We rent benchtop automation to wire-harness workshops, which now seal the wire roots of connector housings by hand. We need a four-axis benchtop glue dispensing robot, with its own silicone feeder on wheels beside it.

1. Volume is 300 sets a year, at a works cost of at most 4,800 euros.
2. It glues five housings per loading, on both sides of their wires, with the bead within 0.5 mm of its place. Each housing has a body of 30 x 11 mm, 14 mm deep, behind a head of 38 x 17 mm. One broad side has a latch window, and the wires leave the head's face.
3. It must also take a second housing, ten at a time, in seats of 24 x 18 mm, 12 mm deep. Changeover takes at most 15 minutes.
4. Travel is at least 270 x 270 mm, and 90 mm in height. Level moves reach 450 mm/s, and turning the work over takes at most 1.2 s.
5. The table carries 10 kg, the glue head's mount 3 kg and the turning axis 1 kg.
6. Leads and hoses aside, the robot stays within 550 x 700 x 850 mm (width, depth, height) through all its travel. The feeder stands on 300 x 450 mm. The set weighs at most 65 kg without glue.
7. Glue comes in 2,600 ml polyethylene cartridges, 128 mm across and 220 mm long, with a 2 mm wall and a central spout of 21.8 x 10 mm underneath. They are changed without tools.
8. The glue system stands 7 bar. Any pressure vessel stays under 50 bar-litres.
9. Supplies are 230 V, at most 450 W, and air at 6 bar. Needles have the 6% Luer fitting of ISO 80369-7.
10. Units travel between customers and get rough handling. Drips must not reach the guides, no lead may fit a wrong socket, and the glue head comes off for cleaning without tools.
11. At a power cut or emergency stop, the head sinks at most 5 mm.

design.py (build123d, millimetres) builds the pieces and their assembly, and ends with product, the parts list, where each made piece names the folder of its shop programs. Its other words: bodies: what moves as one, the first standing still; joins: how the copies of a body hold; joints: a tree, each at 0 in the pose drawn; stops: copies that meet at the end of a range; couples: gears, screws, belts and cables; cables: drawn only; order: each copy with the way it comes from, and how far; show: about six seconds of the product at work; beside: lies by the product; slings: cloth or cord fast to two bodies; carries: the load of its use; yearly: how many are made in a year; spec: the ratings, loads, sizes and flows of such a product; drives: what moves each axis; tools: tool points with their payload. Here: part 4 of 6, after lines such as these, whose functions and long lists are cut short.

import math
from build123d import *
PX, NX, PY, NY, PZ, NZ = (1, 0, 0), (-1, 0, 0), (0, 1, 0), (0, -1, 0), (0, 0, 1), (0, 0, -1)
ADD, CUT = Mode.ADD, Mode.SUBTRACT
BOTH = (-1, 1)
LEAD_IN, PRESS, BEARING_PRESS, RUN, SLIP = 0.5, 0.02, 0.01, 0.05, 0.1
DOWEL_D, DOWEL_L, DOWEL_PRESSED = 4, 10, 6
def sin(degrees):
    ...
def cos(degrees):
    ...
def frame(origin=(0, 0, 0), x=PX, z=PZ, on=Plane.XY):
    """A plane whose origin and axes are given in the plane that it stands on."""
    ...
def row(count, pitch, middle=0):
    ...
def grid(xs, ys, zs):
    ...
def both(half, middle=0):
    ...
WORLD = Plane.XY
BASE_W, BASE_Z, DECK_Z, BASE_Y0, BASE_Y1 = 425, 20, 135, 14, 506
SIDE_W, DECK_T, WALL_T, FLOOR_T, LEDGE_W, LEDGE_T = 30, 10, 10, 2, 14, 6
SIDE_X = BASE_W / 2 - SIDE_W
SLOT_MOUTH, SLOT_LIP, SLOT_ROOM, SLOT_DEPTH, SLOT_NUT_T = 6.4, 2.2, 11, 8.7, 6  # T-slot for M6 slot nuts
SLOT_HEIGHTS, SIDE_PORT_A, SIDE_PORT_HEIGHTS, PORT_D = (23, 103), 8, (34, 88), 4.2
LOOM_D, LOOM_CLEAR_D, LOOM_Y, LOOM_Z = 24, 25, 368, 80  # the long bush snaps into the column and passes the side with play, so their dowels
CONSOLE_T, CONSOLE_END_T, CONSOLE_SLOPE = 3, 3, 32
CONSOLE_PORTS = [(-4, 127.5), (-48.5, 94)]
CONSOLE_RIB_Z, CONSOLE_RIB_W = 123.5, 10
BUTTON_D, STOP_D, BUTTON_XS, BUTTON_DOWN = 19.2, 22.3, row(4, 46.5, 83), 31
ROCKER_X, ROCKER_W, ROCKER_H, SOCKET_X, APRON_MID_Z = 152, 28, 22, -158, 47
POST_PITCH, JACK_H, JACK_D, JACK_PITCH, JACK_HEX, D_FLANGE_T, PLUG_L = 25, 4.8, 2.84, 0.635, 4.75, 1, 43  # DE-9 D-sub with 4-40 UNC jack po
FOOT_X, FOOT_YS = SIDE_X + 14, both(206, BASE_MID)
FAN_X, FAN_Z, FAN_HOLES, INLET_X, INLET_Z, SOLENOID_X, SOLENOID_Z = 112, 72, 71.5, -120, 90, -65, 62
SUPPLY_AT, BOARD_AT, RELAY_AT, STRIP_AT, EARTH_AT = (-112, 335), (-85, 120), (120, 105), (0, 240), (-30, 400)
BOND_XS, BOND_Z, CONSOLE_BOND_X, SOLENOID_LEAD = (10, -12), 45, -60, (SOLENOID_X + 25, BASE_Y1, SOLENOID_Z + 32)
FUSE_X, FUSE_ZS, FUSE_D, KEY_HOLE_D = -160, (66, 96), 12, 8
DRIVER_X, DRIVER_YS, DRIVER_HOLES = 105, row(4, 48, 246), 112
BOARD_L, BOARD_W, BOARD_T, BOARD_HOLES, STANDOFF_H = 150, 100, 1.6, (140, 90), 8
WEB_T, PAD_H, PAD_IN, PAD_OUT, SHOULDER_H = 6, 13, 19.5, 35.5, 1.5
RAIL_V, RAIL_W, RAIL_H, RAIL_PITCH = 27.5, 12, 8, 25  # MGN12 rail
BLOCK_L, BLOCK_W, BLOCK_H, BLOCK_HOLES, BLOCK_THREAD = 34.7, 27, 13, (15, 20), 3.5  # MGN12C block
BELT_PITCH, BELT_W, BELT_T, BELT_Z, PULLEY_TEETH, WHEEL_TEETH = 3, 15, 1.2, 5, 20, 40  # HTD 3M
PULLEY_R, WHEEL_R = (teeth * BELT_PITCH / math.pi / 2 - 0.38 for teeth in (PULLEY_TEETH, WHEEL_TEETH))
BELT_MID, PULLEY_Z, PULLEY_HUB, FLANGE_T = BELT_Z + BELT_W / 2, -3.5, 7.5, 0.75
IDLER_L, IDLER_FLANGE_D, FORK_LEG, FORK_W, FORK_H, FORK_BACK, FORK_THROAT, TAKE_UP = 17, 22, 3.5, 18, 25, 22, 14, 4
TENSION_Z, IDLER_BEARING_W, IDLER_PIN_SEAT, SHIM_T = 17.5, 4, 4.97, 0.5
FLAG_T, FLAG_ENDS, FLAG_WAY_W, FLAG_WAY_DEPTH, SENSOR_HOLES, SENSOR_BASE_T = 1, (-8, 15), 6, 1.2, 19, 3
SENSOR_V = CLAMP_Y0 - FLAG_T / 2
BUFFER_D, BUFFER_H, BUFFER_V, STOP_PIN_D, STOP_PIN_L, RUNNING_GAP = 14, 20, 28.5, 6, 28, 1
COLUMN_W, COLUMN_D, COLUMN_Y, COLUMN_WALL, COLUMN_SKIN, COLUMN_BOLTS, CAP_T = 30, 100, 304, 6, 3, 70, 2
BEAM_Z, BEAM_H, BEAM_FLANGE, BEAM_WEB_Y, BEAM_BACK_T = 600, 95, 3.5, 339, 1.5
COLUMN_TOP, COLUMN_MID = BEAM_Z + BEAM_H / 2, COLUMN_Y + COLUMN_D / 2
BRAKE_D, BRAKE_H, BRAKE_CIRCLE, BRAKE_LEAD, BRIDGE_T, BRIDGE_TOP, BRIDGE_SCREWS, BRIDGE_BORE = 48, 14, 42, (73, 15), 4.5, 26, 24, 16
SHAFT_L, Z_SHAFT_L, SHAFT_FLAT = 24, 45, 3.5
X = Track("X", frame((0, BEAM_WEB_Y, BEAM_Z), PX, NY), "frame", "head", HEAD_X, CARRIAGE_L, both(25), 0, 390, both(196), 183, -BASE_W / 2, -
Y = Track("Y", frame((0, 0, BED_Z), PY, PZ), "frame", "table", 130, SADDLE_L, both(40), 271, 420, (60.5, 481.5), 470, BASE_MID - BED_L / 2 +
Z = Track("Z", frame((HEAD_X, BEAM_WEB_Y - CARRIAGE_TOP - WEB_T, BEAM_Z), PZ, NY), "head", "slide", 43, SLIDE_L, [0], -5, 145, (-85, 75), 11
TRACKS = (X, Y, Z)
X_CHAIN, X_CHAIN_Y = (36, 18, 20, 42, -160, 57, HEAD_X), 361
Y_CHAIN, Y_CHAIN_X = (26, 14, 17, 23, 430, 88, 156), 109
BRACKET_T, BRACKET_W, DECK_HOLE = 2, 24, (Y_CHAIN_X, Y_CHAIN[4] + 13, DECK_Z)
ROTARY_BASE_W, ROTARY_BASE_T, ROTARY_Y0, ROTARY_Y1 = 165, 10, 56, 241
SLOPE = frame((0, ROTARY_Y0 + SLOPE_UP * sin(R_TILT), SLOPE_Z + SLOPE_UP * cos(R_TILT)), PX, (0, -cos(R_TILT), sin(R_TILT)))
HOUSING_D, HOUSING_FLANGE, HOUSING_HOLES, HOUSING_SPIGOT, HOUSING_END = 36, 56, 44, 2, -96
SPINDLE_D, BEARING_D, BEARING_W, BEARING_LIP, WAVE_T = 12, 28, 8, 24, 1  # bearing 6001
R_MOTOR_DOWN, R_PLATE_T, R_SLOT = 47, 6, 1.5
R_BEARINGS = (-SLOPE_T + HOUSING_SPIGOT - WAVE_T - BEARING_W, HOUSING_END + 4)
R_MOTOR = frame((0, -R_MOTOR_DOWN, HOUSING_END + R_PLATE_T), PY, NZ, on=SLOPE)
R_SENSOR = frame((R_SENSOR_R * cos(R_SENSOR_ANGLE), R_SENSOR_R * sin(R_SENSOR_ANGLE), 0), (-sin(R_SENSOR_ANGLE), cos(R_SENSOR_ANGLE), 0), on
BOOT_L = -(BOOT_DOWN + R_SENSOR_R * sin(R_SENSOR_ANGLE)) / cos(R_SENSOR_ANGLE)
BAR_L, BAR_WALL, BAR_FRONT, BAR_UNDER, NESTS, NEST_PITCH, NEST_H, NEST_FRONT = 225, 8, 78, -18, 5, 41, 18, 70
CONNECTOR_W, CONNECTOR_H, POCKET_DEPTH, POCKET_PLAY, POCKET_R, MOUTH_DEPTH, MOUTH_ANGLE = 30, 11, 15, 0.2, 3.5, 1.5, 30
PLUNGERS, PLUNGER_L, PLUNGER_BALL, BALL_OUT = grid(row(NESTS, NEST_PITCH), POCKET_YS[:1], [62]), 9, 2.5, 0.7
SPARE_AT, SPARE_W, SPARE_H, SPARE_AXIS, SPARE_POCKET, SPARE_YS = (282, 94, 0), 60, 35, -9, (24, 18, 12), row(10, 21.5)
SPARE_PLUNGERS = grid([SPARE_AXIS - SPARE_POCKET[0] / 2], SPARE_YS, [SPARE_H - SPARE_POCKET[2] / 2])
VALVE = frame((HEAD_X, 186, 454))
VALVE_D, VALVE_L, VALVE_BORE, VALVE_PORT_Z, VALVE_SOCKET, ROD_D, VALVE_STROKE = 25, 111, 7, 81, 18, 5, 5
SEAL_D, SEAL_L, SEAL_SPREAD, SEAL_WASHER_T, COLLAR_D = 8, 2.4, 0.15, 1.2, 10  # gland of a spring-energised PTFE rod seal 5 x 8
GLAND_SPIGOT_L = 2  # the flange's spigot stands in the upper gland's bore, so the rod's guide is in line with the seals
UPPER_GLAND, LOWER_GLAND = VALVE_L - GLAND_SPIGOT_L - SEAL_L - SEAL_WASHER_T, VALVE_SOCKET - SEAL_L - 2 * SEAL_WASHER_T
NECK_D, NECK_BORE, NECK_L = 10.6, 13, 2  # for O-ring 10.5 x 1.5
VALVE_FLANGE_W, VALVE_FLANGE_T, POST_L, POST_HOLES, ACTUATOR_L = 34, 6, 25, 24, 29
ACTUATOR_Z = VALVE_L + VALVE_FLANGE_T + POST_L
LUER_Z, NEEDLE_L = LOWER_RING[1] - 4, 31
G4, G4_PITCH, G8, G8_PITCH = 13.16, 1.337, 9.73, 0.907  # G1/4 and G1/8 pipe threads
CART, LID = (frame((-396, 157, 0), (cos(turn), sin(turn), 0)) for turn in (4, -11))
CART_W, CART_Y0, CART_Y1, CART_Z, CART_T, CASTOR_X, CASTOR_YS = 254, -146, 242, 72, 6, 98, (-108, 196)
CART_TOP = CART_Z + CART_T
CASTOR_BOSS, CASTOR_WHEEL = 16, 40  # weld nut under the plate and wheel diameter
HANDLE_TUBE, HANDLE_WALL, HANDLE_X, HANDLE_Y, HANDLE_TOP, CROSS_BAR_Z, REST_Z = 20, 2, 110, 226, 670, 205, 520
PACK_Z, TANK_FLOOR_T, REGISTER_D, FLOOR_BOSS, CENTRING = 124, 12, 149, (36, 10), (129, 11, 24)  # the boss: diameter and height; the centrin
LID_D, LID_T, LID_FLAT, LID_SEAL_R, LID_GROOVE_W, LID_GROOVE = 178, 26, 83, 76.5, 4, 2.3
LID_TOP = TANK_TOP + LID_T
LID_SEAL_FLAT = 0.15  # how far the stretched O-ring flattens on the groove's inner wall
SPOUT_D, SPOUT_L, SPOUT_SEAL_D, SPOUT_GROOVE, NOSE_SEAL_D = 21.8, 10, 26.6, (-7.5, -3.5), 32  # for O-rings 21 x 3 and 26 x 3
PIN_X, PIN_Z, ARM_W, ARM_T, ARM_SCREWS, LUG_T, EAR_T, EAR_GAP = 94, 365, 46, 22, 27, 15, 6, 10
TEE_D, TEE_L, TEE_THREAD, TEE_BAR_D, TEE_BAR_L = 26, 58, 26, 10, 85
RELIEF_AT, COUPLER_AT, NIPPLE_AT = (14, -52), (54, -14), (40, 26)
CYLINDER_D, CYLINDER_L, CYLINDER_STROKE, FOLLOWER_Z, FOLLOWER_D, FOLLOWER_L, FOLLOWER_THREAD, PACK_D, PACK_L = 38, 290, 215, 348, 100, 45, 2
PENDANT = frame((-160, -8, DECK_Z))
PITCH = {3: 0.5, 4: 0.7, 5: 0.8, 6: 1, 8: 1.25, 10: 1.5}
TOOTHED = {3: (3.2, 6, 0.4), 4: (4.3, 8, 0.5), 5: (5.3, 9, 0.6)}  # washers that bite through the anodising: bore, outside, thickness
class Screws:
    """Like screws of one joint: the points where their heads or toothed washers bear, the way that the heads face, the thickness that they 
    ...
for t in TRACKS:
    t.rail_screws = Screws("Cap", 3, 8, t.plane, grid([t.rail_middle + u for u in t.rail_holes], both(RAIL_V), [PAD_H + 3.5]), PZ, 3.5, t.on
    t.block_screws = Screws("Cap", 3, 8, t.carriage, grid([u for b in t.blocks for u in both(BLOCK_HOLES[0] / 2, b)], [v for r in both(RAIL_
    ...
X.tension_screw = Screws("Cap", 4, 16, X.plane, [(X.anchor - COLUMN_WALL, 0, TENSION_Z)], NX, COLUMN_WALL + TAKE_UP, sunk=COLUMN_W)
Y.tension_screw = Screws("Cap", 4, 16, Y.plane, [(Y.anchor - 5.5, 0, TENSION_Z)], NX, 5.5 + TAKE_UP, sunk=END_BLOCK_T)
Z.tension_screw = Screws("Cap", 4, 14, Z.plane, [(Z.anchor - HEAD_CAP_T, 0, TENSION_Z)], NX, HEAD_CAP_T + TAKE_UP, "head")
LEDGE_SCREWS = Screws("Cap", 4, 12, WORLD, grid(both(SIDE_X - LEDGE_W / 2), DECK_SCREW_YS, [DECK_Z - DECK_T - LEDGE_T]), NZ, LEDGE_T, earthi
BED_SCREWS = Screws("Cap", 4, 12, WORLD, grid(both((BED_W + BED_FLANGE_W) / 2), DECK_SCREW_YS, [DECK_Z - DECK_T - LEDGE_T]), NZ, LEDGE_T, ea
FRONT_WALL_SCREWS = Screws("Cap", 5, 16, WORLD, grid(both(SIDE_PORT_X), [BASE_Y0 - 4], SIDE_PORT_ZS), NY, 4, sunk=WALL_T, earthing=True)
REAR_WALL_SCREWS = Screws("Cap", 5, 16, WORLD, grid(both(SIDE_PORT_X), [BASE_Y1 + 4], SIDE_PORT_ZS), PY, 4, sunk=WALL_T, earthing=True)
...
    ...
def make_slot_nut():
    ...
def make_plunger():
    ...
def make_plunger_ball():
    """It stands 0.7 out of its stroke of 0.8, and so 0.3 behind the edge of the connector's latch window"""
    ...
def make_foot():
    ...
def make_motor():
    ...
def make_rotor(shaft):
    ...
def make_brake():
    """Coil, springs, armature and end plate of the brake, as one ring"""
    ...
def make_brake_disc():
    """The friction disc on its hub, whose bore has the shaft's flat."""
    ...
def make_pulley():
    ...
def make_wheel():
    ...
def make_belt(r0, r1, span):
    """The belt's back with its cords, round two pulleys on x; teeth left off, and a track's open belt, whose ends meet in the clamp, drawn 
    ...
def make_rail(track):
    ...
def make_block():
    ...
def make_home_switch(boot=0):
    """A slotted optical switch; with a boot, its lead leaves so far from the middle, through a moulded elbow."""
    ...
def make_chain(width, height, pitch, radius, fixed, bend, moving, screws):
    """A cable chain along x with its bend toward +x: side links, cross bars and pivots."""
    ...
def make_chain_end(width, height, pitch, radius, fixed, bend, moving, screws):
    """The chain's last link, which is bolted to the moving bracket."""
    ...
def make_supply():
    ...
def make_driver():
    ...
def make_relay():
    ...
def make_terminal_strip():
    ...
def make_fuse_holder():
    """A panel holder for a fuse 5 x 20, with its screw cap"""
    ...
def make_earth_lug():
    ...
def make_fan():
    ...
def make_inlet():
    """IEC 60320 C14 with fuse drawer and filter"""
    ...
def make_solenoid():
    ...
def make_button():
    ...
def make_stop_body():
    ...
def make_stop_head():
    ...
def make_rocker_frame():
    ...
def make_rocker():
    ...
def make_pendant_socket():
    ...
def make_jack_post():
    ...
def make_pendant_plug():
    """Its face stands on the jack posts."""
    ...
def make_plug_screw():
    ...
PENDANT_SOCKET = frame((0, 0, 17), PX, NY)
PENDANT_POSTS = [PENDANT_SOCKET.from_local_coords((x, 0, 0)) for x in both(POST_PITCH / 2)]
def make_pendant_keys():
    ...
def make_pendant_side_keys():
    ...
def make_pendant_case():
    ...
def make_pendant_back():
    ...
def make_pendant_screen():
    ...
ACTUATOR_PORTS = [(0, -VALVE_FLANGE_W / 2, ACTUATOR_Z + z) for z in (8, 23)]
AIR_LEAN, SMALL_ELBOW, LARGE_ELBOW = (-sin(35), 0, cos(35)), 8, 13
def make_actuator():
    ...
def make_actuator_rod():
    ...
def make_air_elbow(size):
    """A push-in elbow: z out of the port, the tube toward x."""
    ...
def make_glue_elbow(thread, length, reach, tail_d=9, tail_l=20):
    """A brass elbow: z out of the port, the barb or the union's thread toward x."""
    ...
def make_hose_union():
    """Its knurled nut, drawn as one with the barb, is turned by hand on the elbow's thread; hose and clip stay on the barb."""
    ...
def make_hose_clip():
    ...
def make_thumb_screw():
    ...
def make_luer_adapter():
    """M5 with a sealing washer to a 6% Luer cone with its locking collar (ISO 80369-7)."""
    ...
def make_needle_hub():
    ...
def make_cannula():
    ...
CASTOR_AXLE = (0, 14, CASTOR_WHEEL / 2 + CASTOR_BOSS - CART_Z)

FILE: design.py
def make_castor():
    _, y, z = CASTOR_AXLE
    with BuildPart() as part:
        turned([(0, 15), (5, 15), (5, 0), (19, 0), (19, -4), (16, -5), (16, -11), (0, -11)])
        for x in both(12):
            extrude(outline([(-13, -9), (13, -9), (y + 8, z - 7, 6), (y - 6, z - 7, 6)], Plane.YZ.offset(x)), 1, both=True)
        pins(6, 29, [(-14.5, y, z)], PX)
    return part.part


def make_castor_wheel():
    r = CASTOR_WHEEL / 2
    with BuildPart() as part:
        turned([(3.03, -10.8), (7, -10.8), (7, -8), (r - 7, -8), (r - 7, -10), (r, -10, 4), (r, 10, 4), (r - 7, 10), (r - 7, 8), (7, 8), (7, 10.8), (3.03, 10.8)])
    return part.part


CYLINDER_CAP, CYLINDER_PORT, CYLINDER_PORT_TURN = 15, CYLINDER_D / 2 + 1, 20


def cap_flutes(z, turn):
    """The grip of an end cap; its port lies between two flutes."""
    holes(8, CYLINDER_CAP, [((CYLINDER_PORT + 3.2) * cos(a), (CYLINDER_PORT + 3.2) * sin(a), z) for a in row(8, 45, turn)], PZ)


def make_cylinder_nose():
    with BuildPart() as part:
        turned([(6.02, -20), (12, -20), (12, 0), (CYLINDER_PORT, 0), (CYLINDER_PORT, CYLINDER_CAP), (6.02, CYLINDER_CAP)])
        cap_flutes(0, 90)
    return part.part


def make_cylinder_tube():
    with BuildPart() as part:
        turned(rectangle(16, CYLINDER_D / 2, CYLINDER_CAP, CYLINDER_L - CYLINDER_CAP))
    return part.part


def make_cylinder_clevis():
    with BuildPart() as part:
        pins(2 * CYLINDER_PORT, CYLINDER_CAP, [(0, 0, CYLINDER_L - CYLINDER_CAP)])
        cap_flutes(CYLINDER_L - CYLINDER_CAP, CYLINDER_PORT_TURN)
        extrude(outline([(-12, CYLINDER_L), (12, CYLINDER_L), (12, CYLINDER_L + 26, 3), (-12, CYLINDER_L + 26, 3)], Plane.XZ), 8, both=True)
        holes(10, 16, [(0, -8, CYLINDER_L + 14)], PY)
    return part.part


def make_cylinder_rod():
    end, top, piston = FOLLOWER_Z + FOLLOWER_L - LID_TOP, CYLINDER_L - CYLINDER_CAP, CYLINDER_CAP + CYLINDER_STROKE
    with BuildPart() as part:
        turned([(0, end - 20), (5, end - 20), (5, end), (6, end), (6, piston), (15.98, piston), (15.98, top), (0, top)])
    return part.part


def port_fitting(profile, nuts):
    """A brass fitting with a G1/4 thread under it."""
    with BuildPart() as part:
        turned([(0, -10), (G4 / 2, -10), (G4 / 2, 0), *profile, (0, profile[-1][1])])
        for z in nuts:
            hexagon(15, 6, (0, 0, z))
        holes(6, 18, [(0, 0, -10)], PZ)
    return part.part


def make_relief_valve():
    return port_fitting([(7, 0), (7, 12), (1.5, 12), (1.5, 35)], [0])


def make_relief_cap():
    with BuildPart() as part:
        turned([(1.5, 12), (8.5, 12), (8.5, 22), (7, 23), (7, 30), (1.5, 30)])
    return part.part


def make_coupler():
    return port_fitting([(7, 0), (7, 12), (8.5, 12), (8.5, 26), (5, 28), (5, 33), (6.5, 34), (6.5, 38)], [0])


REGULATOR = frame((*NIPPLE_AT, LID_TOP + 58), (cos(-15), sin(-15), 0), on=LID)


def make_nipple():
    return port_fitting([(7, 0), (7, 42)], [0, 18, 34])


def make_regulator():
    with BuildPart() as part:
        block(-12, 12, -17, 17, -16, 16, radius=3)
        pins(14, 5, [(0, 0, 16)])
        for s in BOTH:
            pins(12, 9, [(0, 17 * s, 0)], (0, s, 0))  # inlet in front, second outlet behind
        holes(G8, 8, [(0, 0, 21)])
        holes(22, 6, [(12, 0, 0)], NX)
    return part.part


def make_regulator_knob():
    with BuildPart() as part:
        block(-18, 18, -18, 18, 12, 24, radius=5, plane=Plane.YZ)
        turned([(0, 7), (11, 7), (11, 24), (17, 24), (16, 38), (14, 38), (14, 42), (15, 42), (13.5, 72, 2), (0, 72)], Plane.YZ)
        holes(3, 26, [(47, 15 * cos(45 * k), 15 * sin(45 * k)) for k in range(8)], PX)
    return part.part


def make_gauge():
    with BuildPart() as part:
        turned([(0, 15), (G8 / 2, 15), (G8 / 2, 21), (6, 21), (6, 27), (20, 27, 2), (20, 42), (19, 42), (19, 46), (0, 46)])
    return part.part


def make_gauge_bezel():
    with BuildPart() as part:
        turned([(0, 46), (19, 46), (19, 42), (20.5, 42), (20.5, 49, 1), (18, 49), (18, 48), (0, 48)])
    return part.part


def make_eye_bolt():
    with BuildPart() as part:
        pins(18, 9, [(0, -4.5, 0)], PY)
        pins(8, 78, [(0, 0, 2)])
        holes(8.1, 9, [(0, -4.5, 0)], PY)
    return part.part


SILENCERS = grid([15], [-11], [-16, 12])


def make_hand_valve():
    with BuildPart() as part:
        block(-15, 15, -22, 0, -26, 22, radius=2)
        pins(11, 10, grid([-15], [-11], [-16, 12]), NX)
        pins(11, 8, [(0, -11, -26)], NZ)
        holes(4.3, 22, grid(both(9), [-22], [0]), PY)
        holes(G8, 6, SILENCERS, NX)
    return part.part


def make_silencer():
    with BuildPart() as part:
        pins(G8, 4.5, [(0, 0, 0)], NZ)
        hexagon(12, 3)
        turned([(0, 3), (5, 3), (4, 5), (0, 5)])
    return part.part


def make_hand_lever():
    with BuildPart() as part:
        block(-14, 14, -21, -1, 22, 34, radius=3)
        turned([(0, 34), (8, 34), (3.5, 44), (3.5, 56), (6, 58), (6, 70, 3), (0, 70)], frame((0, -11, 0)))
    return part.part


def make_air_filter():
    with BuildPart() as part:
        block(-33, 33, -3, 0, -10, 10)
        block(-20, 20, -43, -3, -14, 14, radius=4)
        turned([(0, -14), (17, -14), (17, -66, 10), (4, -66), (4, -76), (0, -76)], frame((0, -23, 0)))
        pins(11, 8, [(0, -43, 0)], NY)
        pins(11, 8, [(x, -23, 14) for x in both(12.5)])
        holes(4.5, 3, grid(both(27), [-3], [0]), PY)
    return part.part


def make_glue_pack():
    """The shell alone, without its glue and the sliding piston that the follower and the tank's air push"""
    r, spout = PACK_D / 2, SPOUT_D / 2
    with BuildPart() as part:
        turned([(7, -SPOUT_L), (spout - LEAD_IN, -SPOUT_L), (spout, 1.2 - SPOUT_L), (spout, 0), (r, 0), (r, PACK_L), (r - 2, PACK_L), (r - 2, 2), (7, 2)])
    return part.part

WORK_FACE = NEST_FRONT + 7


def make_connector():
    ball = PLUNGER_BALL / 2
    edge = PLUNGERS[0][2] - math.sqrt(ball ** 2 - (ball - BALL_OUT + 2 * POCKET_PLAY) ** 2)
    with BuildPart() as part:
        block(-19, 19, -8.5, 8.5, NEST_FRONT, WORK_FACE, radius=5)
        block(*both(CONNECTOR_W / 2), *both(CONNECTOR_H / 2), NEST_FRONT - POCKET_DEPTH + 1, NEST_FRONT, radius=POCKET_R)
        block(-4, 4, *both(0.8, -CONNECTOR_H / 2), edge, edge + 3, CUT)  # latch window
        block(-7, 7, -4.5, 4.5, WORK_FACE - 1.5, WORK_FACE, CUT, 2)
        holes(3, 5, grid(both(13), both(4), [WORK_FACE]))
    return part.part


def make_harness_plug():
    with BuildPart() as part:
        block(-5, 5, -3, 3, -8, 0)
        block(-2.5, 2.5, -4, -3, -7, -2)
    return part.part


# ================================================================ places
def at(plane, point=(0, 0, 0), x=PX, z=PZ):
    return frame(point, x, z, plane).location


def fitted(kind, d, length):
    screw = make_screw(kind, d, length)
    return [place * screw for s in Screws.sets if s.piece == f"{kind} screw M{d}x{length}" for place in s.places]


def earthing_washers(d):
    return copies(make_ring(*TOOTHED[d]), [seat for s in Screws.sets if s.d == d and s.washer for seat in s.seats])


def copies(piece, places):
    return [place * piece for place in places]


def behind(screws, down):
    """Places on the screws' shanks, facing the way that the shanks point."""
    return [place * Location((0, 0, -down), (180, 0, 0)) for place in screws.places]


def nuts_on(*sets):
    return [place for screws in sets for place in behind(screws, screws.grip)]


MOTORS = [frame((t.motor, 0, -WEB_T), on=t.plane) for t in TRACKS] + [R_MOTOR]
PLAIN_MOTORS = [MOTORS[k].location for k in (0, 1, 3)]
IDLER_BEARINGS = [at(t.fork, (0, 0, z)) for t in TRACKS for z in (FORK_LEG + SHIM_T, FORK_LEG + SHIM_T + IDLER_L - IDLER_BEARING_W)]
X_CHAIN_PLANE, Y_CHAIN_PLANE = frame((0, X_CHAIN_Y, COLUMN_TOP)), frame((Y_CHAIN_X, 0, DECK_Z), NY)
GLUE_INLET, GLUE_REACH, UNION_L = frame((-VALVE_D / 2, 0, VALVE_PORT_Z), PZ, NX, on=VALVE), 17, 13  # the union sets the hose's barb so far off the elbow
TANK_FLOOR = frame((0, 0, PACK_Z), on=CART)
GLUE_OUTLET, OUTLET_REACH = frame((0, 0, FLOOR_BOTTOM), PY, NZ, on=TANK_FLOOR), 43
CYLINDER = frame((0, 0, LID_TOP), on=LID)
TOP_PORT = Vector(cos(CYLINDER_PORT_TURN), sin(CYLINDER_PORT_TURN), 0)
CYLINDER_ELBOWS = [frame(TOP_PORT * CYLINDER_PORT + (0, 0, CYLINDER_L - CYLINDER_CAP / 2), NZ, TOP_PORT, on=CYLINDER), frame((0, CYLINDER_PORT, CYLINDER_CAP / 2 + 0.5), NX, PY, on=CYLINDER)]
AIR_ELBOWS = [frame(p, AIR_LEAN, NY, on=VALVE) for p in ACTUATOR_PORTS]
HAND_VALVE, FILTER = (frame((x, HANDLE_Y - HANDLE_TUBE / 2, CROSS_BAR_Z), on=CART) for x in (HAND_VALVE_X, FILTER_X))
SOLENOID = frame((SOLENOID_X, BASE_Y1 + WALL_T, SOLENOID_Z), NX, PY)
EARTH_STUD, CONSOLE_BOND = frame((*EARTH_AT, BASE_Z)), frame((CONSOLE_BOND_X, CONSOLE_PORTS[0][0], CONSOLE_RIB_Z), NY, NZ)
BONDS = [frame((x, BASE_Y1, BOND_Z), NX, NY) for x in BOND_XS]
FUSES = [frame((FUSE_X, BASE_Y1 + WALL_T, z), PX, PY) for z in FUSE_ZS]
PLUNGER_PLACES = [at(SLOPE, p, PX, PY) for p in PLUNGERS] + [at(frame(SPARE_AT), p, PY, PX) for p in SPARE_PLUNGERS]
CASTORS = [frame((x, y, CART_Z - CASTOR_BOSS), PX if y > 0 else NX, on=CART) for x in both(CASTOR_X) for y in CASTOR_YS]
PLUGS = [frame((SOCKET_X, 0, D_FLANGE_T + JACK_H), on=APRON), frame((0, 0, JACK_H), on=frame(PENDANT_SOCKET.origin, PX, NY, on=PENDANT))]
JACK_XS = both(POST_PITCH / 2)
HARNESS_PLUGS = [frame(p, PY, (sin(lean), 0, cos(lean))) for p, lean in (((-87, -92, 265), 30), ((-58, -96, 263), -6), ((-29, -83, 276), 50), ((-24, -84, 264), 17), ((120, -98, 277), -27))]

if __name__ == "__main__":
    assembly = Compound(children=[
        SIDE[-1].location * make_left_side(),  # Left side
        SIDE[1].location * make_right_side(),  # Right side
        DECK[-1].location * make_left_deck(),  # Left deck
        DECK[1].location * make_right_deck(),  # Right deck
        FRONT_WALL.location * make_front_wall(),  # Front wall
        REAR_WALL.location * make_rear_wall(),  # Rear wall
        CONSOLE.location * make_console(),  # Console
        *copies(make_console_end(), [CONSOLE_END[s].location for s in BOTH]),  # Console end
        FLOOR.location * make_floor(),  # Floor
        *copies(make_foot(), [Pos(p) for p in grid(both(FOOT_X), FOOT_YS, [BASE_Z - FLOOR_T])]),  # Foot
        Pos(*BOARD_AT, BASE_Z + STANDOFF_H) * make_motion_board(),  # Motion board
        *copies(make_nut(3, STANDOFF_H, 5), [Pos(p) for p in BOARD_POSTS]),  # Standoff
        Pos(*SUPPLY_AT, BASE_Z) * make_supply(),  # Power supply
        *copies(make_driver(), [Pos(DRIVER_X, y, BASE_Z) for y in DRIVER_YS]),  # Stepper driver
        Pos(*RELAY_AT, BASE_Z) * make_relay(),  # Stop relay
        Pos(*STRIP_AT, BASE_Z) * make_terminal_strip(),  # Terminal strip
        *copies(make_earth_lug(), [at(EARTH_STUD, (0, 0, 0.5)), at(EARTH_STUD, (0, 0, 4.7), NY), *(at(p, (0, 0, 0.5)) for p in (*BONDS, CONSOLE_BOND))]),  # Earth lug
        *copies(make_ring(*TOOTHED[4]), [p.location for p in (EARTH_STUD, *BONDS, CONSOLE_BOND)]),  # Toothed washer
        *earthing_washers(3),  # Earthing washer M3
        *earthing_washers(4),  # Earthing washer M4
        *earthing_washers(5),  # Earthing washer M5
        *copies(make_fuse_holder(), [p.location for p in FUSES]),  # Fuse holder
        *copies(make_nut(FUSE_D, 2.5, 14), [at(p, (0, 0, -WALL_T), PX, NZ) for p in FUSES]),  # Fuse holder nut
        *copies(make_dowel(DOWEL_D, DOWEL_L), [seat * Pos(0, 0, -DOWEL_PRESSED) for s in Dowels.sets for seat in s.seats]),  # Dowel
        at(WORLD, SOLENOID_LEAD, PX, NY) * make_grommet(6, WALL_T),  # Rear grommet
        Pos(DECK_HOLE) * make_bush(16, DECK_T),  # Deck bush
        at(WORLD, (FAN_X, BASE_Y1, FAN_Z), PX, NY) * make_fan(),  # Fan
        at(WORLD, (INLET_X, BASE_Y1 + WALL_T, INLET_Z), NX, PY) * make_inlet(),  # Mains inlet
        SOLENOID.location * make_solenoid(),  # Solenoid valve
        *copies(make_button(), [at(BUTTONS, (BUTTON_XS[k], 0, 0)) for k in (0, 1, 3)]),  # Push button
        *copies(make_nut(19, 3, 22), [at(BUTTONS, (BUTTON_XS[k], 0, -CONSOLE_T - 3)) for k in (0, 1, 3)]),  # Button nut
        at(BUTTONS, (BUTTON_XS[2], 0, 0)) * make_stop_body(),  # Stop button
        at(BUTTONS, (BUTTON_XS[2], 0, 0)) * make_stop_head(),  # Stop button head
        at(BUTTONS, (BUTTON_XS[2], 0, -CONSOLE_T - 4)) * make_nut(22, 4, 25),  # Stop button nut
        at(APRON, (ROCKER_X, 0, 0)) * make_rocker_frame(),  # Mains switch
        at(APRON, (ROCKER_X, 0, 0)) * make_rocker(),  # Mains rocker
        at(APRON, (SOCKET_X, 0, 0)) * make_pendant_socket(),  # Pendant socket
        *copies(make_jack_post(), [at(p, (x, 0, -JACK_H), PY) for p in PLUGS for x in JACK_XS]),  # Jack post
        *copies(make_nut(JACK_D, 1.6, JACK_HEX), [at(APRON, (SOCKET_X + x, 0, -FLOOR_T), PY, NZ) for x in JACK_XS]),  # Jack nut
        *copies(make_pendant_plug(), [p.location for p in PLUGS]),  # Pendant plug
        *copies(make_plug_screw(), [at(p, (x, 0, 0)) for p in PLUGS for x in JACK_XS]),  # Plug screw
        PENDANT.location * make_pendant_back(),  # Pendant back
        PENDANT.location * make_pendant_case(),  # Pendant case
        PENDANT.location * make_pendant_screen(),  # Pendant screen
        PENDANT.location * make_pendant_keys(),  # Pendant keys
        PENDANT.location * make_pendant_side_keys(),  # Pendant side keys

        *copies(make_motor(), PLAIN_MOTORS),  # Stepper motor
        *copies(make_rotor(SHAFT_L), PLAIN_MOTORS),  # Stepper rotor
        MOTORS[2].location * make_motor(),  # Long-shaft motor
        MOTORS[2].location * make_rotor(Z_SHAFT_L),  # Long-shaft rotor
        *copies(make_pulley(), [at(m, (0, 0, WEB_T + PULLEY_Z)) for m in MOTORS]),  # Motor pulley
        *copies(make_rail(X), [at(X.plane, (X.rail_middle, v, PAD_H)) for v in both(RAIL_V)]),  # X rail
        *copies(make_rail(Y), [at(Y.plane, (Y.rail_middle, v, PAD_H)) for v in both(RAIL_V)]),  # Y rail
        *copies(make_rail(Z), [at(Z.plane, (Z.rail_middle, v, PAD_H)) for v in both(RAIL_V)]),  # Z rail
        *copies(make_block(), [at(t.carriage, (u, v, PAD_H)) for t in TRACKS for v in both(RAIL_V) for u in t.blocks]),  # Ball block
        *copies(make_dowel(STOP_PIN_D, STOP_PIN_L), [at(t.plane, (u, v, w + BUFFER_H - STOP_PIN_L)) for t in TRACKS for u, v, w in t.buffers]),  # Stop pin
        *copies(make_ring(STOP_PIN_D - 2 * PRESS, BUFFER_D, BUFFER_H), [at(t.plane, p) for t in TRACKS for p in t.buffers]),  # Buffer
        *copies(make_idler_fork(), [t.fork.location for t in TRACKS]),  # Idler fork
        *copies(make_idler(), [at(t.fork, (0, 0, BELT_MID)) for t in TRACKS]),  # Idler
        *copies(make_ring(5, 7.6, IDLER_BEARING_W), IDLER_BEARINGS),  # Idler bearing inner
        *copies(make_ring(7.7, 13, IDLER_BEARING_W), IDLER_BEARINGS),  # Idler bearing outer
        *copies(make_ring(5.1, 7, IDLER_L - 2 * IDLER_BEARING_W), [place * Pos(0, 0, IDLER_BEARING_W) for place in IDLER_BEARINGS[::2]]),  # Idler spacer
        *copies(make_ring(5.05, 7.5, SHIM_T), [at(t.fork, (0, 0, z)) for t in TRACKS for z in (FORK_LEG, FORK_H - FORK_LEG - SHIM_T)]),  # Idler shim
        *copies(make_dowel(5, 24), [at(t.fork, (0, 0, 0.5)) for t in TRACKS]),  # Idler pin
        *copies(make_ring(4.3, 9, 0.8), [behind(t.lock_screw, 0)[0] for t in TRACKS]),  # Washer M4
        at(X.fork, (0, 0, BELT_Z)) * make_belt(PULLEY_R, PULLEY_R, X.motor - X.idler),  # X belt
        at(Y.fork, (0, 0, BELT_Z)) * make_belt(PULLEY_R, PULLEY_R, Y.motor - Y.idler),  # Y belt
        at(Z.fork, (0, 0, BELT_Z)) * make_belt(PULLEY_R, PULLEY_R, Z.motor - Z.idler),  # Z belt
        *copies(make_belt_clamp(), [t.carriage.location for t in TRACKS]),  # Belt clamp
        *copies(make_belt_jaw(), [JAW[t].location for t in TRACKS]),  # Belt jaw
        *copies(make_home_flag(), [FLAG[t].location for t in TRACKS]),  # Home flag
        *copies(make_home_switch(), [at(t.plane, (t.sensor, SENSOR_V, -WEB_T - SENSOR_BASE_T)) for t in TRACKS]),  # Home switch

        Y.plane.location * make_y_bed(),  # Y bed
        *copies(make_end_block(), [END_BLOCK[s].location for s in BOTH]),  # End block
        Y_COVER.location * make_y_cover(),  # Y cover
        *copies(make_y_cap(), [END_BLOCK[s].location for s in BOTH]),  # Y cap
        Y.carriage.location * make_saddle(),  # Saddle
        TABLE.location * make_table(),  # Table
        Y_CHAIN_PLANE.location * make_chain(*Y_CHAIN[:4], *(-y for y in Y_CHAIN[4:]), 5),  # Y chain
        Y_CHAIN_PLANE.location * make_chain_end(*Y_CHAIN[:4], *(-y for y in Y_CHAIN[4:]), 5),  # Y chain end
        Y_BRACKET.location * make_y_chain_bracket(),  # Y chain bracket

        COLUMN[-1].location * make_left_column(),  # Left column
        COLUMN[1].location * make_right_column(),  # Right column
        *copies(make_slot_nut(), [at(WORLD, (s * (BASE_W / 2 - SLOT_LIP), y, BASE_Z + h), PY, (s, 0, 0)) for s in BOTH for y in both(COLUMN_BOLTS / 2, COLUMN_MID) for h in SLOT_HEIGHTS]),  # Slot nut
        *copies(make_column_cap(), [COLUMN_CAP[s].location for s in BOTH]),  # Column cap
        at(WORLD, (-SIDE_X, LOOM_Y, LOOM_Z), PY, PX) * make_bush(LOOM_D, SIDE_W + COLUMN_WALL),  # Long loom bush

        at(WORLD, (-BASE_W / 2, LOOM_Y, BEAM_Z), PY, PX) * make_bush(LOOM_D, COLUMN_WALL),  # Short loom bush
        Pos(X_CHAIN[4] - 17, X_CHAIN_Y + 2, COLUMN_TOP) * make_bush(16, BEAM_FLANGE),  # Beam bush
        X.plane.location * make_beam(),  # Beam
        *copies(make_dowel(4, 12), [at(WORLD, p - Vector(6 * s, 0, 0), PY, (s, 0, 0)) for s in BOTH for p in BEAM_DOWELS[s]]),  # Beam dowel
        X.plane.location * make_beam_cover(),  # Beam cover
        BEAM_BACK.location * make_beam_back(),  # Beam back
        X.carriage.location * make_x_carriage(),  # X carriage
        X_CHAIN_PLANE.location * make_chain(*X_CHAIN, 10),  # X chain
        X_CHAIN_PLANE.location * make_chain_end(*X_CHAIN, 10),  # X chain end
        *copies(make_nut(3, 2.4), nuts_on(X_CHAIN_END_SCREWS, Y_CHAIN_END_SCREWS, RELAY_SCREWS, STRIP_SCREWS)),  # Nut M3
        X_BRACKET.location * make_x_chain_bracket(),  # X chain bracket

        Z.plane.location * make_head_body(),  # Head body
        HEAD_COVER.location * make_head_cover(),  # Head cover
        HEAD_TOP.location * make_head_top(),  # Head top
        HEAD_FOOT.location * make_head_foot(),  # Head foot
        Z.plane.location * make_motor_box(),  # Motor box
        at(Z.plane, BOX_LEAD) * make_grommet(8, 3.5),  # Box grommet
        BOX_FLOOR.location * make_motor_box_floor(),  # Motor box floor
        Z.carriage.location * make_z_slide(),  # Z slide
        TOOL.location * make_tool_plate(),  # Tool plate
        BRAKE.location * make_brake_bridge(),  # Brake bridge
        BRAKE.location * make_brake(),  # Brake
        BRAKE.location * make_brake_disc(),  # Brake disc
        at(Z.plane, (*BRAKE_LEAD, 0)) * make_grommet(6, WEB_T),  # Web grommet

        VALVE.location * make_valve_holder(),  # Valve holder
        *copies(make_thumb_screw(), [at(VALVE, p, PX, NY) for p in THUMB_SCREWS]),  # Thumb screw
        VALVE.location * make_valve_body(),  # Valve body
        at(VALVE, (0, 0, VALVE_L)) * make_valve_flange(),  # Valve flange
        *copies(make_valve_post(), [at(VALVE, p) for p in grid(both(POST_HOLES / 2), both(POST_HOLES / 2), [VALVE_L + VALVE_FLANGE_T])]),  # Valve post
        VALVE.location * make_valve_rod(),  # Valve rod
        VALVE.location * make_valve_outlet(),  # Valve outlet
        at(VALVE, (0, 0, NECK_L / 2)) * make_o_ring(10.5, 1.5),  # Outlet seal
        at(VALVE, (0, 0, LUER_Z)) * make_luer_adapter(),  # Luer adapter
        *copies(make_rod_seal(), [at(VALVE, (0, 0, LOWER_GLAND + SEAL_WASHER_T)), at(VALVE, (0, 0, VALVE_L - GLAND_SPIGOT_L), PX, NZ)]),  # Rod seal
        *copies(make_seal_washer(), [at(VALVE, (0, 0, z + SEAL_WASHER_T), PX, way) for z, way in ((LOWER_GLAND, NZ), (LOWER_GLAND + SEAL_L, PZ), (UPPER_GLAND, NZ))]),  # Seal washer
        at(VALVE, (0, 0, ACTUATOR_Z - 10)) * make_nut(4, 2),  # Thin nut M4
        at(VALVE, (0, 0, ACTUATOR_Z)) * make_actuator(),  # Valve cylinder
        at(VALVE, (0, 0, ACTUATOR_Z)) * make_actuator_rod(),  # Valve piston
        *copies(make_air_elbow(SMALL_ELBOW), [p.location for p in AIR_ELBOWS]),  # Small air elbow
        GLUE_INLET.location * make_glue_elbow(G8, 5.5, GLUE_REACH, G4, 9),  # Inlet elbow
        at(GLUE_INLET, (15, 0, GLUE_REACH), PY, PX) * make_hose_union(),  # Hose union
        *copies(make_hose_clip(), [at(GLUE_INLET, (18 + UNION_L, 0, GLUE_REACH), (0, 0.5, 0.87), PX), at(GLUE_OUTLET, (18, 0, OUTLET_REACH), PY, PX)]),  # Hose clip
        at(VALVE, (0, 0, LUER_Z)) * make_needle_hub(),  # Needle hub
        at(VALVE, (0, 0, LUER_Z)) * make_cannula(),  # Needle

        ROTARY.location * make_rotary_base(),  # Rotary base
        CHEEK[-1].location * make_left_cheek(),  # Left cheek
        CHEEK[1].location * make_right_cheek(),  # Right cheek
        ROTARY_FRONT.location * make_rotary_front(),  # Rotary front
        SLOPE.location * make_slope_plate(),  # Slope plate
        SLOPE.location * make_spindle_housing(),  # Spindle housing
        SLOPE.location * make_r_motor_plate(),  # R motor plate
        *copies(make_bush(8, R_PLATE_T), [at(SLOPE, (*p, HOUSING_END), PX, NZ) for p in (R_MOTOR_LEAD, R_LEAD)]),  # Lead bush
        R_SENSOR.location * make_home_switch(BOOT_L),  # R home switch
        *copies(make_nut(4, 3.2), nuts_on(R_MOTOR_SCREWS, HAND_VALVE_SCREWS, FILTER_SCREWS, DRIVER_SCREWS, EARTH_SCREW) + [at(EARTH_STUD, (0, 0, 5.7))]),  # Nut M4
        *copies(make_ring(SPINDLE_D, 17.1, BEARING_W), [at(SLOPE, (0, 0, z)) for z in R_BEARINGS]),  # Spindle bearing inner
        *copies(make_ring(17.2, BEARING_D, BEARING_W), [at(SLOPE, (0, 0, z)) for z in R_BEARINGS]),  # Spindle bearing outer
        at(SLOPE, (0, 0, R_BEARINGS[0] + BEARING_W)) * make_ring(21, 27.5, WAVE_T),  # Wave washer
        SLOPE.location * make_spindle(),  # Spindle
        at(SLOPE, (0, 0, WHEEL_Z)) * make_wheel(),  # Spindle pulley
        at(SLOPE, (0, 0, HOUSING_END - BELT_Z - BELT_W), NY) * make_belt(WHEEL_R, PULLEY_R, R_MOTOR_DOWN),  # R belt
        SLOPE.location * make_hub(),  # Hub
        SLOPE.location * make_r_flag(),  # R flag
        SLOPE.location * make_nest_bar(),  # Nest bar
        SLOPE.location * make_nest_strip(),  # Nest strip
        *copies(make_plunger(), PLUNGER_PLACES),  # Plunger
        *copies(make_plunger_ball(), PLUNGER_PLACES),  # Plunger ball
        ROTARY.location * make_hood(),  # Hood
        *copies(make_hood_side(), [p.location for p in HOOD_SIDE.values()]),  # Hood side
        at(HOOD_SIDE[1], (R_NOTCH_Y - ROTARY_Y0, 0, 0)) * make_notch_grommet(),  # Notch grommet
        *copies(make_connector(), [at(SLOPE, (x, 0, 0)) for x in row(NESTS, NEST_PITCH)]),  # Connector
        *copies(make_harness_plug(), [p.location for p in HARNESS_PLUGS]),  # Harness plug
        Pos(SPARE_AT) * make_spare_bar(),  # Spare bar

        at(CART, (0, 0, CART_Z)) * make_cart_plate(),  # Cart plate
        *copies(make_ring(10, 25, CASTOR_BOSS), [p.location for p in CASTORS]),  # Castor boss
        *copies(make_castor(), [p.location for p in CASTORS]),  # Castor
        *copies(make_castor_wheel(), [at(p, CASTOR_AXLE, PY, PX) for p in CASTORS]),  # Castor wheel
        *copies(make_handle_post(), [at(CART, (s * HANDLE_X, HANDLE_Y, CART_TOP), (s, 0, 0)) for s in BOTH]),  # Handle post
        at(CART, (0, HANDLE_Y, CART_TOP + POST_H), PZ, PX) * make_handle_bar(),  # Handle bar
        CROSS_BAR.location * make_cross_bar(),  # Cross bar
        at(CART, (HANDLE_X, HANDLE_Y - HANDLE_TUBE / 2, REST_Z)) * make_valve_rest(),  # Valve rest
        HAND_VALVE.location * make_hand_valve(),  # Hand valve
        HAND_VALVE.location * make_hand_lever(),  # Hand valve lever
        *copies(make_silencer(), [at(HAND_VALVE, p, PZ, PX) for p in SILENCERS]),  # Silencer
        FILTER.location * make_air_filter(),  # Air filter
        TANK_FLOOR.location * make_tank_floor(),  # Tank floor
        at(TANK_FLOOR, (0, 0, sum(SPOUT_GROOVE) / 2)) * make_o_ring(21, 3),  # Spout seal
        at(CART, (0, 0, CART_TOP)) * make_tank_tube(),  # Tank tube
        GLUE_OUTLET.location * make_glue_elbow(G4, 9, OUTLET_REACH),  # Outlet elbow
        at(HINGE, z=NY) * make_hinge_lug(),  # Hinge lug
        *copies(make_tank_ear(), [at(LID, (-PIN_X, y, PIN_Z), NX, PY) for y in both((EAR_GAP + EAR_T) / 2)]),  # Tank ear
        at(LID, (-PIN_X, 0, PIN_Z)) * make_eye_bolt(),  # Eye bolt
        *copies(make_lock_nut(), nuts_on(SWING_BOLT, HINGE_BOLT)),  # Lock nut M8
        at(LID, (-PIN_X, 0, LID_TOP)) * make_tee_stem(),  # Tee stem
        at(LID, (-PIN_X, 0, LID_TOP + TEE_L + TEE_BAR_D / 2), PZ, (cos(-8), sin(-8), 0)) * make_tee_bar(),  # Tee bar
        LID_PLATE.location * make_lid(),  # Lid
        at(LID_PLATE, (0, 0, LID_GROOVE / 2)) * make_o_ring(2 * (LID_SEAL_R - LID_SEAL_FLAT) - LID_GROOVE_W, 3),  # Lid seal
        at(CYLINDER, (0, 0, -LID_GROOVE / 2)) * make_o_ring(26, 3),  # Nose seal
        HINGE.location * make_hinge_arm(),  # Hinge arm
        CATCH.location * make_lid_catch(),  # Lid catch
        CYLINDER.location * make_cylinder_nose(),  # Cylinder nose
        CYLINDER.location * make_cylinder_tube(),  # Cylinder tube
        CYLINDER.location * make_cylinder_clevis(),  # Cylinder clevis
        CYLINDER.location * make_cylinder_rod(),  # Cylinder rod
        *copies(make_air_elbow(LARGE_ELBOW), [p.location for p in CYLINDER_ELBOWS]),  # Air elbow
        at(LID, (0, 0, FOLLOWER_Z)) * make_follower(),  # Follower
        TANK_FLOOR.location * make_glue_pack(),  # Glue pack
        at(CYLINDER, (*RELIEF_AT, 0)) * make_relief_valve(),  # Relief valve
        at(CYLINDER, (*RELIEF_AT, 0)) * make_relief_cap(),  # Relief cap
        at(CYLINDER, (*COUPLER_AT, 0)) * make_coupler(),  # Vent cock
        at(CYLINDER, (*NIPPLE_AT, 0)) * make_nipple(),  # Regulator nipple
        REGULATOR.location * make_regulator(),  # Regulator
        REGULATOR.location * make_regulator_knob(),  # Regulator knob
        REGULATOR.location * make_gauge(),  # Gauge
        REGULATOR.location * make_gauge_bezel(),  # Gauge bezel

        *fitted("Button", 3, 5),  # Button screw M3x5
        *fitted("Button", 3, 6),  # Button screw M3x6
        *fitted("Button", 3, 8),  # Button screw M3x8
        *fitted("Button", 3, 10),  # Button screw M3x10
        *fitted("Button", 4, 5),  # Button screw M4x5
        *fitted("Button", 4, 6),  # Button screw M4x6
        *fitted("Button", 4, 10),  # Button screw M4x10
        *fitted("Button", 4, 12),  # Button screw M4x12
        *fitted("Button", 4, 20),  # Button screw M4x20
        *fitted("Cap", 3, 8),  # Cap screw M3x8
        *fitted("Cap", 3, 10),  # Cap screw M3x10
        *fitted("Cap", 3, 12),  # Cap screw M3x12
        *fitted("Cap", 3, 20),  # Cap screw M3x20
        *fitted("Cap", 3, 25),  # Cap screw M3x25
        *fitted("Cap", 4, 10),  # Cap screw M4x10
        *fitted("Cap", 4, 12),  # Cap screw M4x12
        *fitted("Cap", 4, 14),  # Cap screw M4x14
        *fitted("Cap", 4, 16),  # Cap screw M4x16
        *fitted("Cap", 4, 20),  # Cap screw M4x20
        *fitted("Cap", 4, 30),  # Cap screw M4x30
        *fitted("Cap", 4, 35),  # Cap screw M4x35
        *fitted("Cap", 4, 55),  # Cap screw M4x55
        *fitted("Cap", 5, 10),  # Cap screw M5x10
        *fitted("Cap", 5, 12),  # Cap screw M5x12
        *fitted("Cap", 5, 16),  # Cap screw M5x16
        *fitted("Cap", 6, 14),  # Cap screw M6x14
        *fitted("Cap", 8, 25),  # Cap screw M8x25
        *fitted("Cap", 8, 35),  # Cap screw M8x35
        *fitted("Cap", 8, 60),  # Cap screw M8x60
        *fitted("Countersunk", 3, 12),  # Countersunk screw M3x12
        *fitted("Countersunk", 4, 12),  # Countersunk screw M4x12
        *fitted("Countersunk", 4, 16),  # Countersunk screw M4x16
        *fitted("Set", 4, 5),  # Set screw M4x5
        *fitted("Set", 4, 8),  # Set screw M4x8
        *fitted("Set", 5, 12),  # Set screw M5x12
    ])

# ================================================================ the product
SILVER, PALE, WHITE, BLACK, BRASS, STEEL = "#d3d6de anodised aluminium", "#c3c7d0 anodised aluminium", "#eeeeea paint", "black plastic", "brass", "stainless steel"
MADE = [
    ("aluminium 6063-T6", SILVER, "Left side, Right side, Y bed, Y cover, Saddle, Left column, Right column, Beam, Beam cover, Head body, Head cover, Motor box"),
    ("aluminium 6063-T6", "#eef0f6 paint", "Console"),
    ("aluminium 6061-T6", PALE, "Left deck, Right deck, Front wall, Rear wall, End block, Table, Tool plate, Rotary base"),
    ("aluminium 6061-T6", SILVER, "X carriage, Z slide, Head top, Head foot, Valve holder, Valve body, Valve flange, Left cheek, Right cheek, Rotary front, Slope plate, Nest bar"),
    ("aluminium 6061-T6", "aluminium", "Idler fork, Idler, Belt clamp, Belt jaw, Brake bridge, Valve post, Spindle housing, R motor plate, Hub, Spare bar, Lid"),
    ("aluminium 5052-H32", SILVER, "Console end, Column cap, Beam back, Motor box floor, X chain bracket, Y chain bracket"),
    ("aluminium 5052-H32", "#e2e3e8 paint", "Hood, Hood side"),
    ("aluminium 5052-H32", "#3f93bd anodised aluminium", "Y cap"),
    ("steel DC01", "#8ea1cb paint", "Floor"),
    ("stainless steel 304", STEEL, "Home flag, R flag"),
    ("stainless steel 303", STEEL, "Valve rod, Valve outlet, Seal washer, Spindle"),
    ("acetal (POM)", "white plastic", "Nest strip, Follower"),
    ("mild steel S235", WHITE, "Cart plate, Handle post, Handle bar, Cross bar, Valve rest, Tank tube, Tank floor, Hinge lug, Tank ear, Hinge arm, Lid catch, Tee stem, Tee bar"),
    ("FR4", "green plastic", "Motion board"),
]


def thread(d, start, end, male=False, pitch=None):
    return {"male": male, "d": d, "pitch": pitch or PITCH[d], "from": list(start), "to": list(end)}


def upright(d, points, z0, z1, male=False, pitch=None):
    return [thread(d, (*p[:2], z0), (*p[:2], z1), male, pitch) for p in points]


def bought(name, finish, material, grams=None, threads=(), **more):
    return {"bought": name, "finish": finish, "material": material, **({"grams": grams} if grams else {}), **({"threads": list(threads)} if threads else {}), **more}


AXIS = [(0, 0)]
STEPPER, GUIDE, TEACH = "stepper motor NEMA 23, 57 x 56, 1.26 N m, 2.8 A, 24 V", "linear guide MGN12C", "teach pendant 5 V 1 W"
STOP, ROCKER, ACTUATOR = "emergency stop button 22 mm, 1 NC, 24 V", "rocker switch 28 x 22, two poles, 250 V 16 A", "compact air cylinder 20 x 5 with push-in elbows"
RAM, REDUCER, RELIEF = "air cylinder 32 x 215 with clevis and push-in elbows", "air regulator G1/4 with back flow, 0.5 to 7 bar, with gauge and nipple", "relief valve G1/4, 7 bar"
HOLDING, D_PLUG = "power-off holding brake 48 x 14, 0.6 N m, 24 V 7 W", "moulded D-sub plug DE-9 with thumb screws 4-40 UNC"
PORT = upright(G4, AXIS, 0, -10, True, G4_PITCH)
BOUGHT = {
    "Foot": bought("machine foot 30 x 18, M8", "black rubber", "rubber", 22, upright(8, AXIS, 0, 11, True)),
    "Standoff": bought("hexagon spacer M3 x 8, tapped through", BRASS, "brass C360", 1, upright(3, AXIS, 0, STANDOFF_H)),
    "Power supply": bought("power supply 230 V to 24 V 14.6 A, 350 W, with fan", "aluminium", "aluminium 5052-H32", 760, upright(4, grid(both(25), both(75), [0]), 0, 4.5)),
    "Stepper driver": bought("microstepping driver 20 to 50 V, 4.2 A, plug-in terminals with coding keys", BLACK, "aluminium 6063-T6", 280),
    "Stop relay": bought("power relay, coil 24 V with diode, contact 30 A", BLACK, "PBT-GF30 V0", 45),
    "Terminal strip": bought("barrier terminal strip, 6 ways, 25 A", BLACK, "PA6 V0", 50),
    "Earth lug": bought("earth ring terminal M4", BRASS, "copper", 2),
    "Toothed washer": bought("toothed lock washer DIN 6797 M4", "zinc steel", "spring steel"),
    **{f"Earthing washer M{d}": bought(f"serrated contact washer M{d}, {outside} x {t}", "zinc steel", "spring steel") for d, (_, outside, t) in TOOTHED.items()},
    "Fuse holder": bought("panel fuse holder M12x1 with fuse 5 x 20, T2A, 32 V DC", BLACK, "PBT-GF30 V0", 7, upright(FUSE_D, AXIS, 0, -15, True, 1)),
    "Fuse holder nut": bought("panel nut M12x1", BLACK, "PA6-GF30", 0.5, upright(FUSE_D, AXIS, 0, 2.5, pitch=1)),
    **{name: bought(f"snap bush for a {size} wall", BLACK, "PA6") for name, size in (("Long loom bush", "24 hole in a 36"), ("Short loom bush", "24 hole in a 6"), ("Beam bush", "16 hole in a 3.5"), ("Deck bush", "16 hole in a 10"), ("Lead bush", "8 hole in a 6"))},
    **{name: bought(size, "black rubber", "rubber CR") for name, size in (("Rear grommet", "sleeve grommet 3.4 x 6 x 10"), ("Web grommet", "sleeve grommet 3.4 x 6 x 6"), ("Box grommet", "sleeve grommet 5.4 x 8 x 3.5"), ("Notch grommet", "edge grommet for 1.5 sheet"))},
    "Fan": bought("fan 80 x 25, 24 V 2 W", BLACK, "PBT-GF30 V0", 80),
    "Mains inlet": bought("mains inlet C14 with fuse T4A and filter, 250 V", BLACK, "PA6 V0", 70),
    "Solenoid valve": bought("solenoid valve 5/2, 24 V 3 W, with push-in fittings", "aluminium", "aluminium 6061-T6", 120),
    "Push button": bought("push button 19 mm, stainless, 24 V", STEEL, "stainless steel 304", 22, upright(19, AXIS, 0, -22, True, 1)),
    "Button nut": bought("panel nut M19x1", STEEL, "brass C360", 3, upright(19, AXIS, 0, 3, pitch=1)),
    "Stop button": bought(STOP, "#e6c519 plastic", "PA6 V0", 25, upright(22, AXIS, 0, -20, True, 1)),
    "Stop button head": bought(STOP, "#cf1322 plastic", "PC", 8),
    "Stop button nut": bought("panel nut M22x1", BLACK, "PA6-GF30", 2, upright(22, AXIS, 0, 4, pitch=1)),
    "Mains switch": bought(ROCKER, BLACK, "PA6 V0", 12),
    "Mains rocker": bought(ROCKER, "#8e1518 plastic", "PC", 2),
    "Pendant socket": bought("D-sub socket DE-9", STEEL, "steel DC01", 8),
    "Jack post": bought("D-sub jack post 4-40 UNC", STEEL, "brass C360", 0.8, upright(JACK_D, AXIS, 0, -6.4, True, JACK_PITCH) + upright(JACK_D, AXIS, JACK_H, 0.8, pitch=JACK_PITCH)),
    "Jack nut": bought("nut 4-40 UNC", STEEL, "brass C360", 0.2, upright(JACK_D, AXIS, 0, 1.6, pitch=JACK_PITCH)),
    "Pendant plug": bought(D_PLUG, "#e8801a plastic", "PVC", 18),
    "Plug screw": bought(D_PLUG, "#e8801a plastic", "steel DC01", 2, upright(JACK_D, AXIS, 0, -3, True, JACK_PITCH)),
    "Pendant back": bought(TEACH, "#d9702a plastic", "ABS", 70),
    "Pendant case": bought(TEACH, "#41444c plastic", "ABS", 240, [thread(JACK_D, p, p + (0, 8, 0), pitch=JACK_PITCH) for p in PENDANT_POSTS]),
    "Pendant screen": bought(TEACH, "#737880 plastic", "acrylic", 30),
    "Pendant keys": bought(TEACH, "#d5dfec plastic", "ABS", 12),
    "Pendant side keys": bought(TEACH, "#5d9be0 plastic", "ABS", 4),
    "Stepper motor": bought(STEPPER, "blackened steel", "electrical steel M400-50A", 480),
    "Stepper rotor": bought(STEPPER, "steel", "steel C45", 220),
    "Long-shaft motor": bought(f"{STEPPER}, shaft 8 x {Z_SHAFT_L}", "blackened steel", "electrical steel M400-50A", 480),
    "Long-shaft rotor": bought(f"{STEPPER}, shaft 8 x {Z_SHAFT_L}", "steel", "steel C45", 228),
    "Brake": bought(HOLDING, "zinc steel", "mild steel S235", 110),
    "Brake disc": bought(HOLDING, "blackened steel", "steel C45", 14),
    "Motor pulley": bought("timing pulley HTD 3M, 20 teeth, bore 8", "aluminium", "aluminium 6061-T6", 14, [thread(4, (9, 0, PULLEY_HUB / 2), (4, 0, PULLEY_HUB / 2))]),
    "Spindle pulley": bought("timing pulley HTD 3M, 40 teeth, bore 12", "aluminium", "aluminium 6061-T6", 55, [thread(4, (0, 14, 4), (0, 6, 4))]),
    **{f"{t.name} rail": bought(GUIDE, "steel", "bearing steel 100Cr6", round(0.65 * t.rail_length)) for t in TRACKS},
    "Ball block": bought(GUIDE, "steel", "bearing steel 100Cr6", 34, upright(3, grid(both(BLOCK_HOLES[0] / 2), both(BLOCK_HOLES[1] / 2), [0]), BLOCK_H, BLOCK_H - BLOCK_THREAD)),
    "Stop pin": bought("hardened dowel pin ISO 8734, 6 x 28", "steel", "bearing steel 100Cr6"),
    "Buffer": bought("rubber sleeve 6 x 14 x 20", "black rubber", "rubber NBR"),
    **{f"{name} belt": bought("open timing belt HTD 3M, 15 wide, steel cords", "black rubber", "TPU", grams) for name, grams in (("X", 36), ("Y", 40), ("Z", 23))},
    "R belt": bought("endless timing belt HTD 186-3M-15", "black rubber", "rubber CR", 8),
    "Wave washer": bought("wave spring washer for bearing 6001, 40 N at 1 mm", "steel", "spring steel", 0.6),  # drawn flat at its fitted height
    "Plunger": bought("ball plunger M4 x 9, 8 N", STEEL, "stainless steel 303", 0.6, upright(4, AXIS, -PLUNGER_L, 0, True)),
    "Plunger ball": bought("ball plunger M4 x 9, 8 N", STEEL, "stainless steel 303"),
    "Idler shim": bought("shim ring 5 x 7.5 x 0.5", "steel", "spring steel"),
    "Idler spacer": bought("spacer sleeve 5 x 7 x 9", "steel", "free-cutting steel 11SMnPb30"),
    "Rod seal": bought("spring-energised PTFE rod seal 5 x 8 x 2.4", "white plastic", "PTFE", 0.1, flexible=True),
    "Home switch": bought("slotted optical switch 5 mm, 5 to 24 V", BLACK, "PC", 4),
    "R home switch": bought("slotted optical switch 5 mm with angled lead, 5 to 24 V", BLACK, "PC", 4),
    **{name: bought("cable chain 14 x 30, R42", BLACK, "PA6-GF30", grams) for name, grams in (("X chain", 145), ("X chain end", 5))},
    **{name: bought("cable chain 10 x 20, R23", BLACK, "PA6-GF30", grams) for name, grams in (("Y chain", 90), ("Y chain end", 3))},
    "Slot nut": bought("slot nut M6", "zinc steel", "mild steel S235", 6, upright(6, AXIS, 0, -SLOT_NUT_T)),
    "Thumb screw": bought("knurled thumb screw M3 x 9", "blackened steel", "free-cutting steel 11SMnPb30", 3, upright(3, AXIS, 0, 9, True)),
    "Valve cylinder": bought(ACTUATOR, "aluminium", "aluminium 6063-T6", 65),
    "Valve piston": bought(ACTUATOR, STEEL, "stainless steel 303", 15, upright(4, AXIS, -8, 0)),
    "Small air elbow": bought(ACTUATOR, "white plastic", "PBT-GF30", 4),
    "Inlet elbow": bought("elbow G1/8 to G1/4, both male", BRASS, "brass CW617N", 37, upright(G8, AXIS, 0.3, -5.2, True, G8_PITCH) + [thread(G4, (15, 0, GLUE_REACH), (24, 0, GLUE_REACH), True, G4_PITCH)]),
    "Hose union": bought("hand-tightened hose union G1/4 to 9 mm, with O-ring, 16 bar", BRASS, "brass CW617N", 28, upright(G4, AXIS, 0.5, 9, pitch=G4_PITCH)),
    "Outlet elbow": bought("long hose elbow G1/4 to 9 mm", BRASS, "brass CW617N", 75, upright(G4, AXIS, 0.3, -8.7, True, G4_PITCH)),
    "Hose clip": bought("hose clip 12 to 16, on the hose's end", STEEL, "stainless steel 304", 10),  # drawn as one with the end of hose that it squeezes
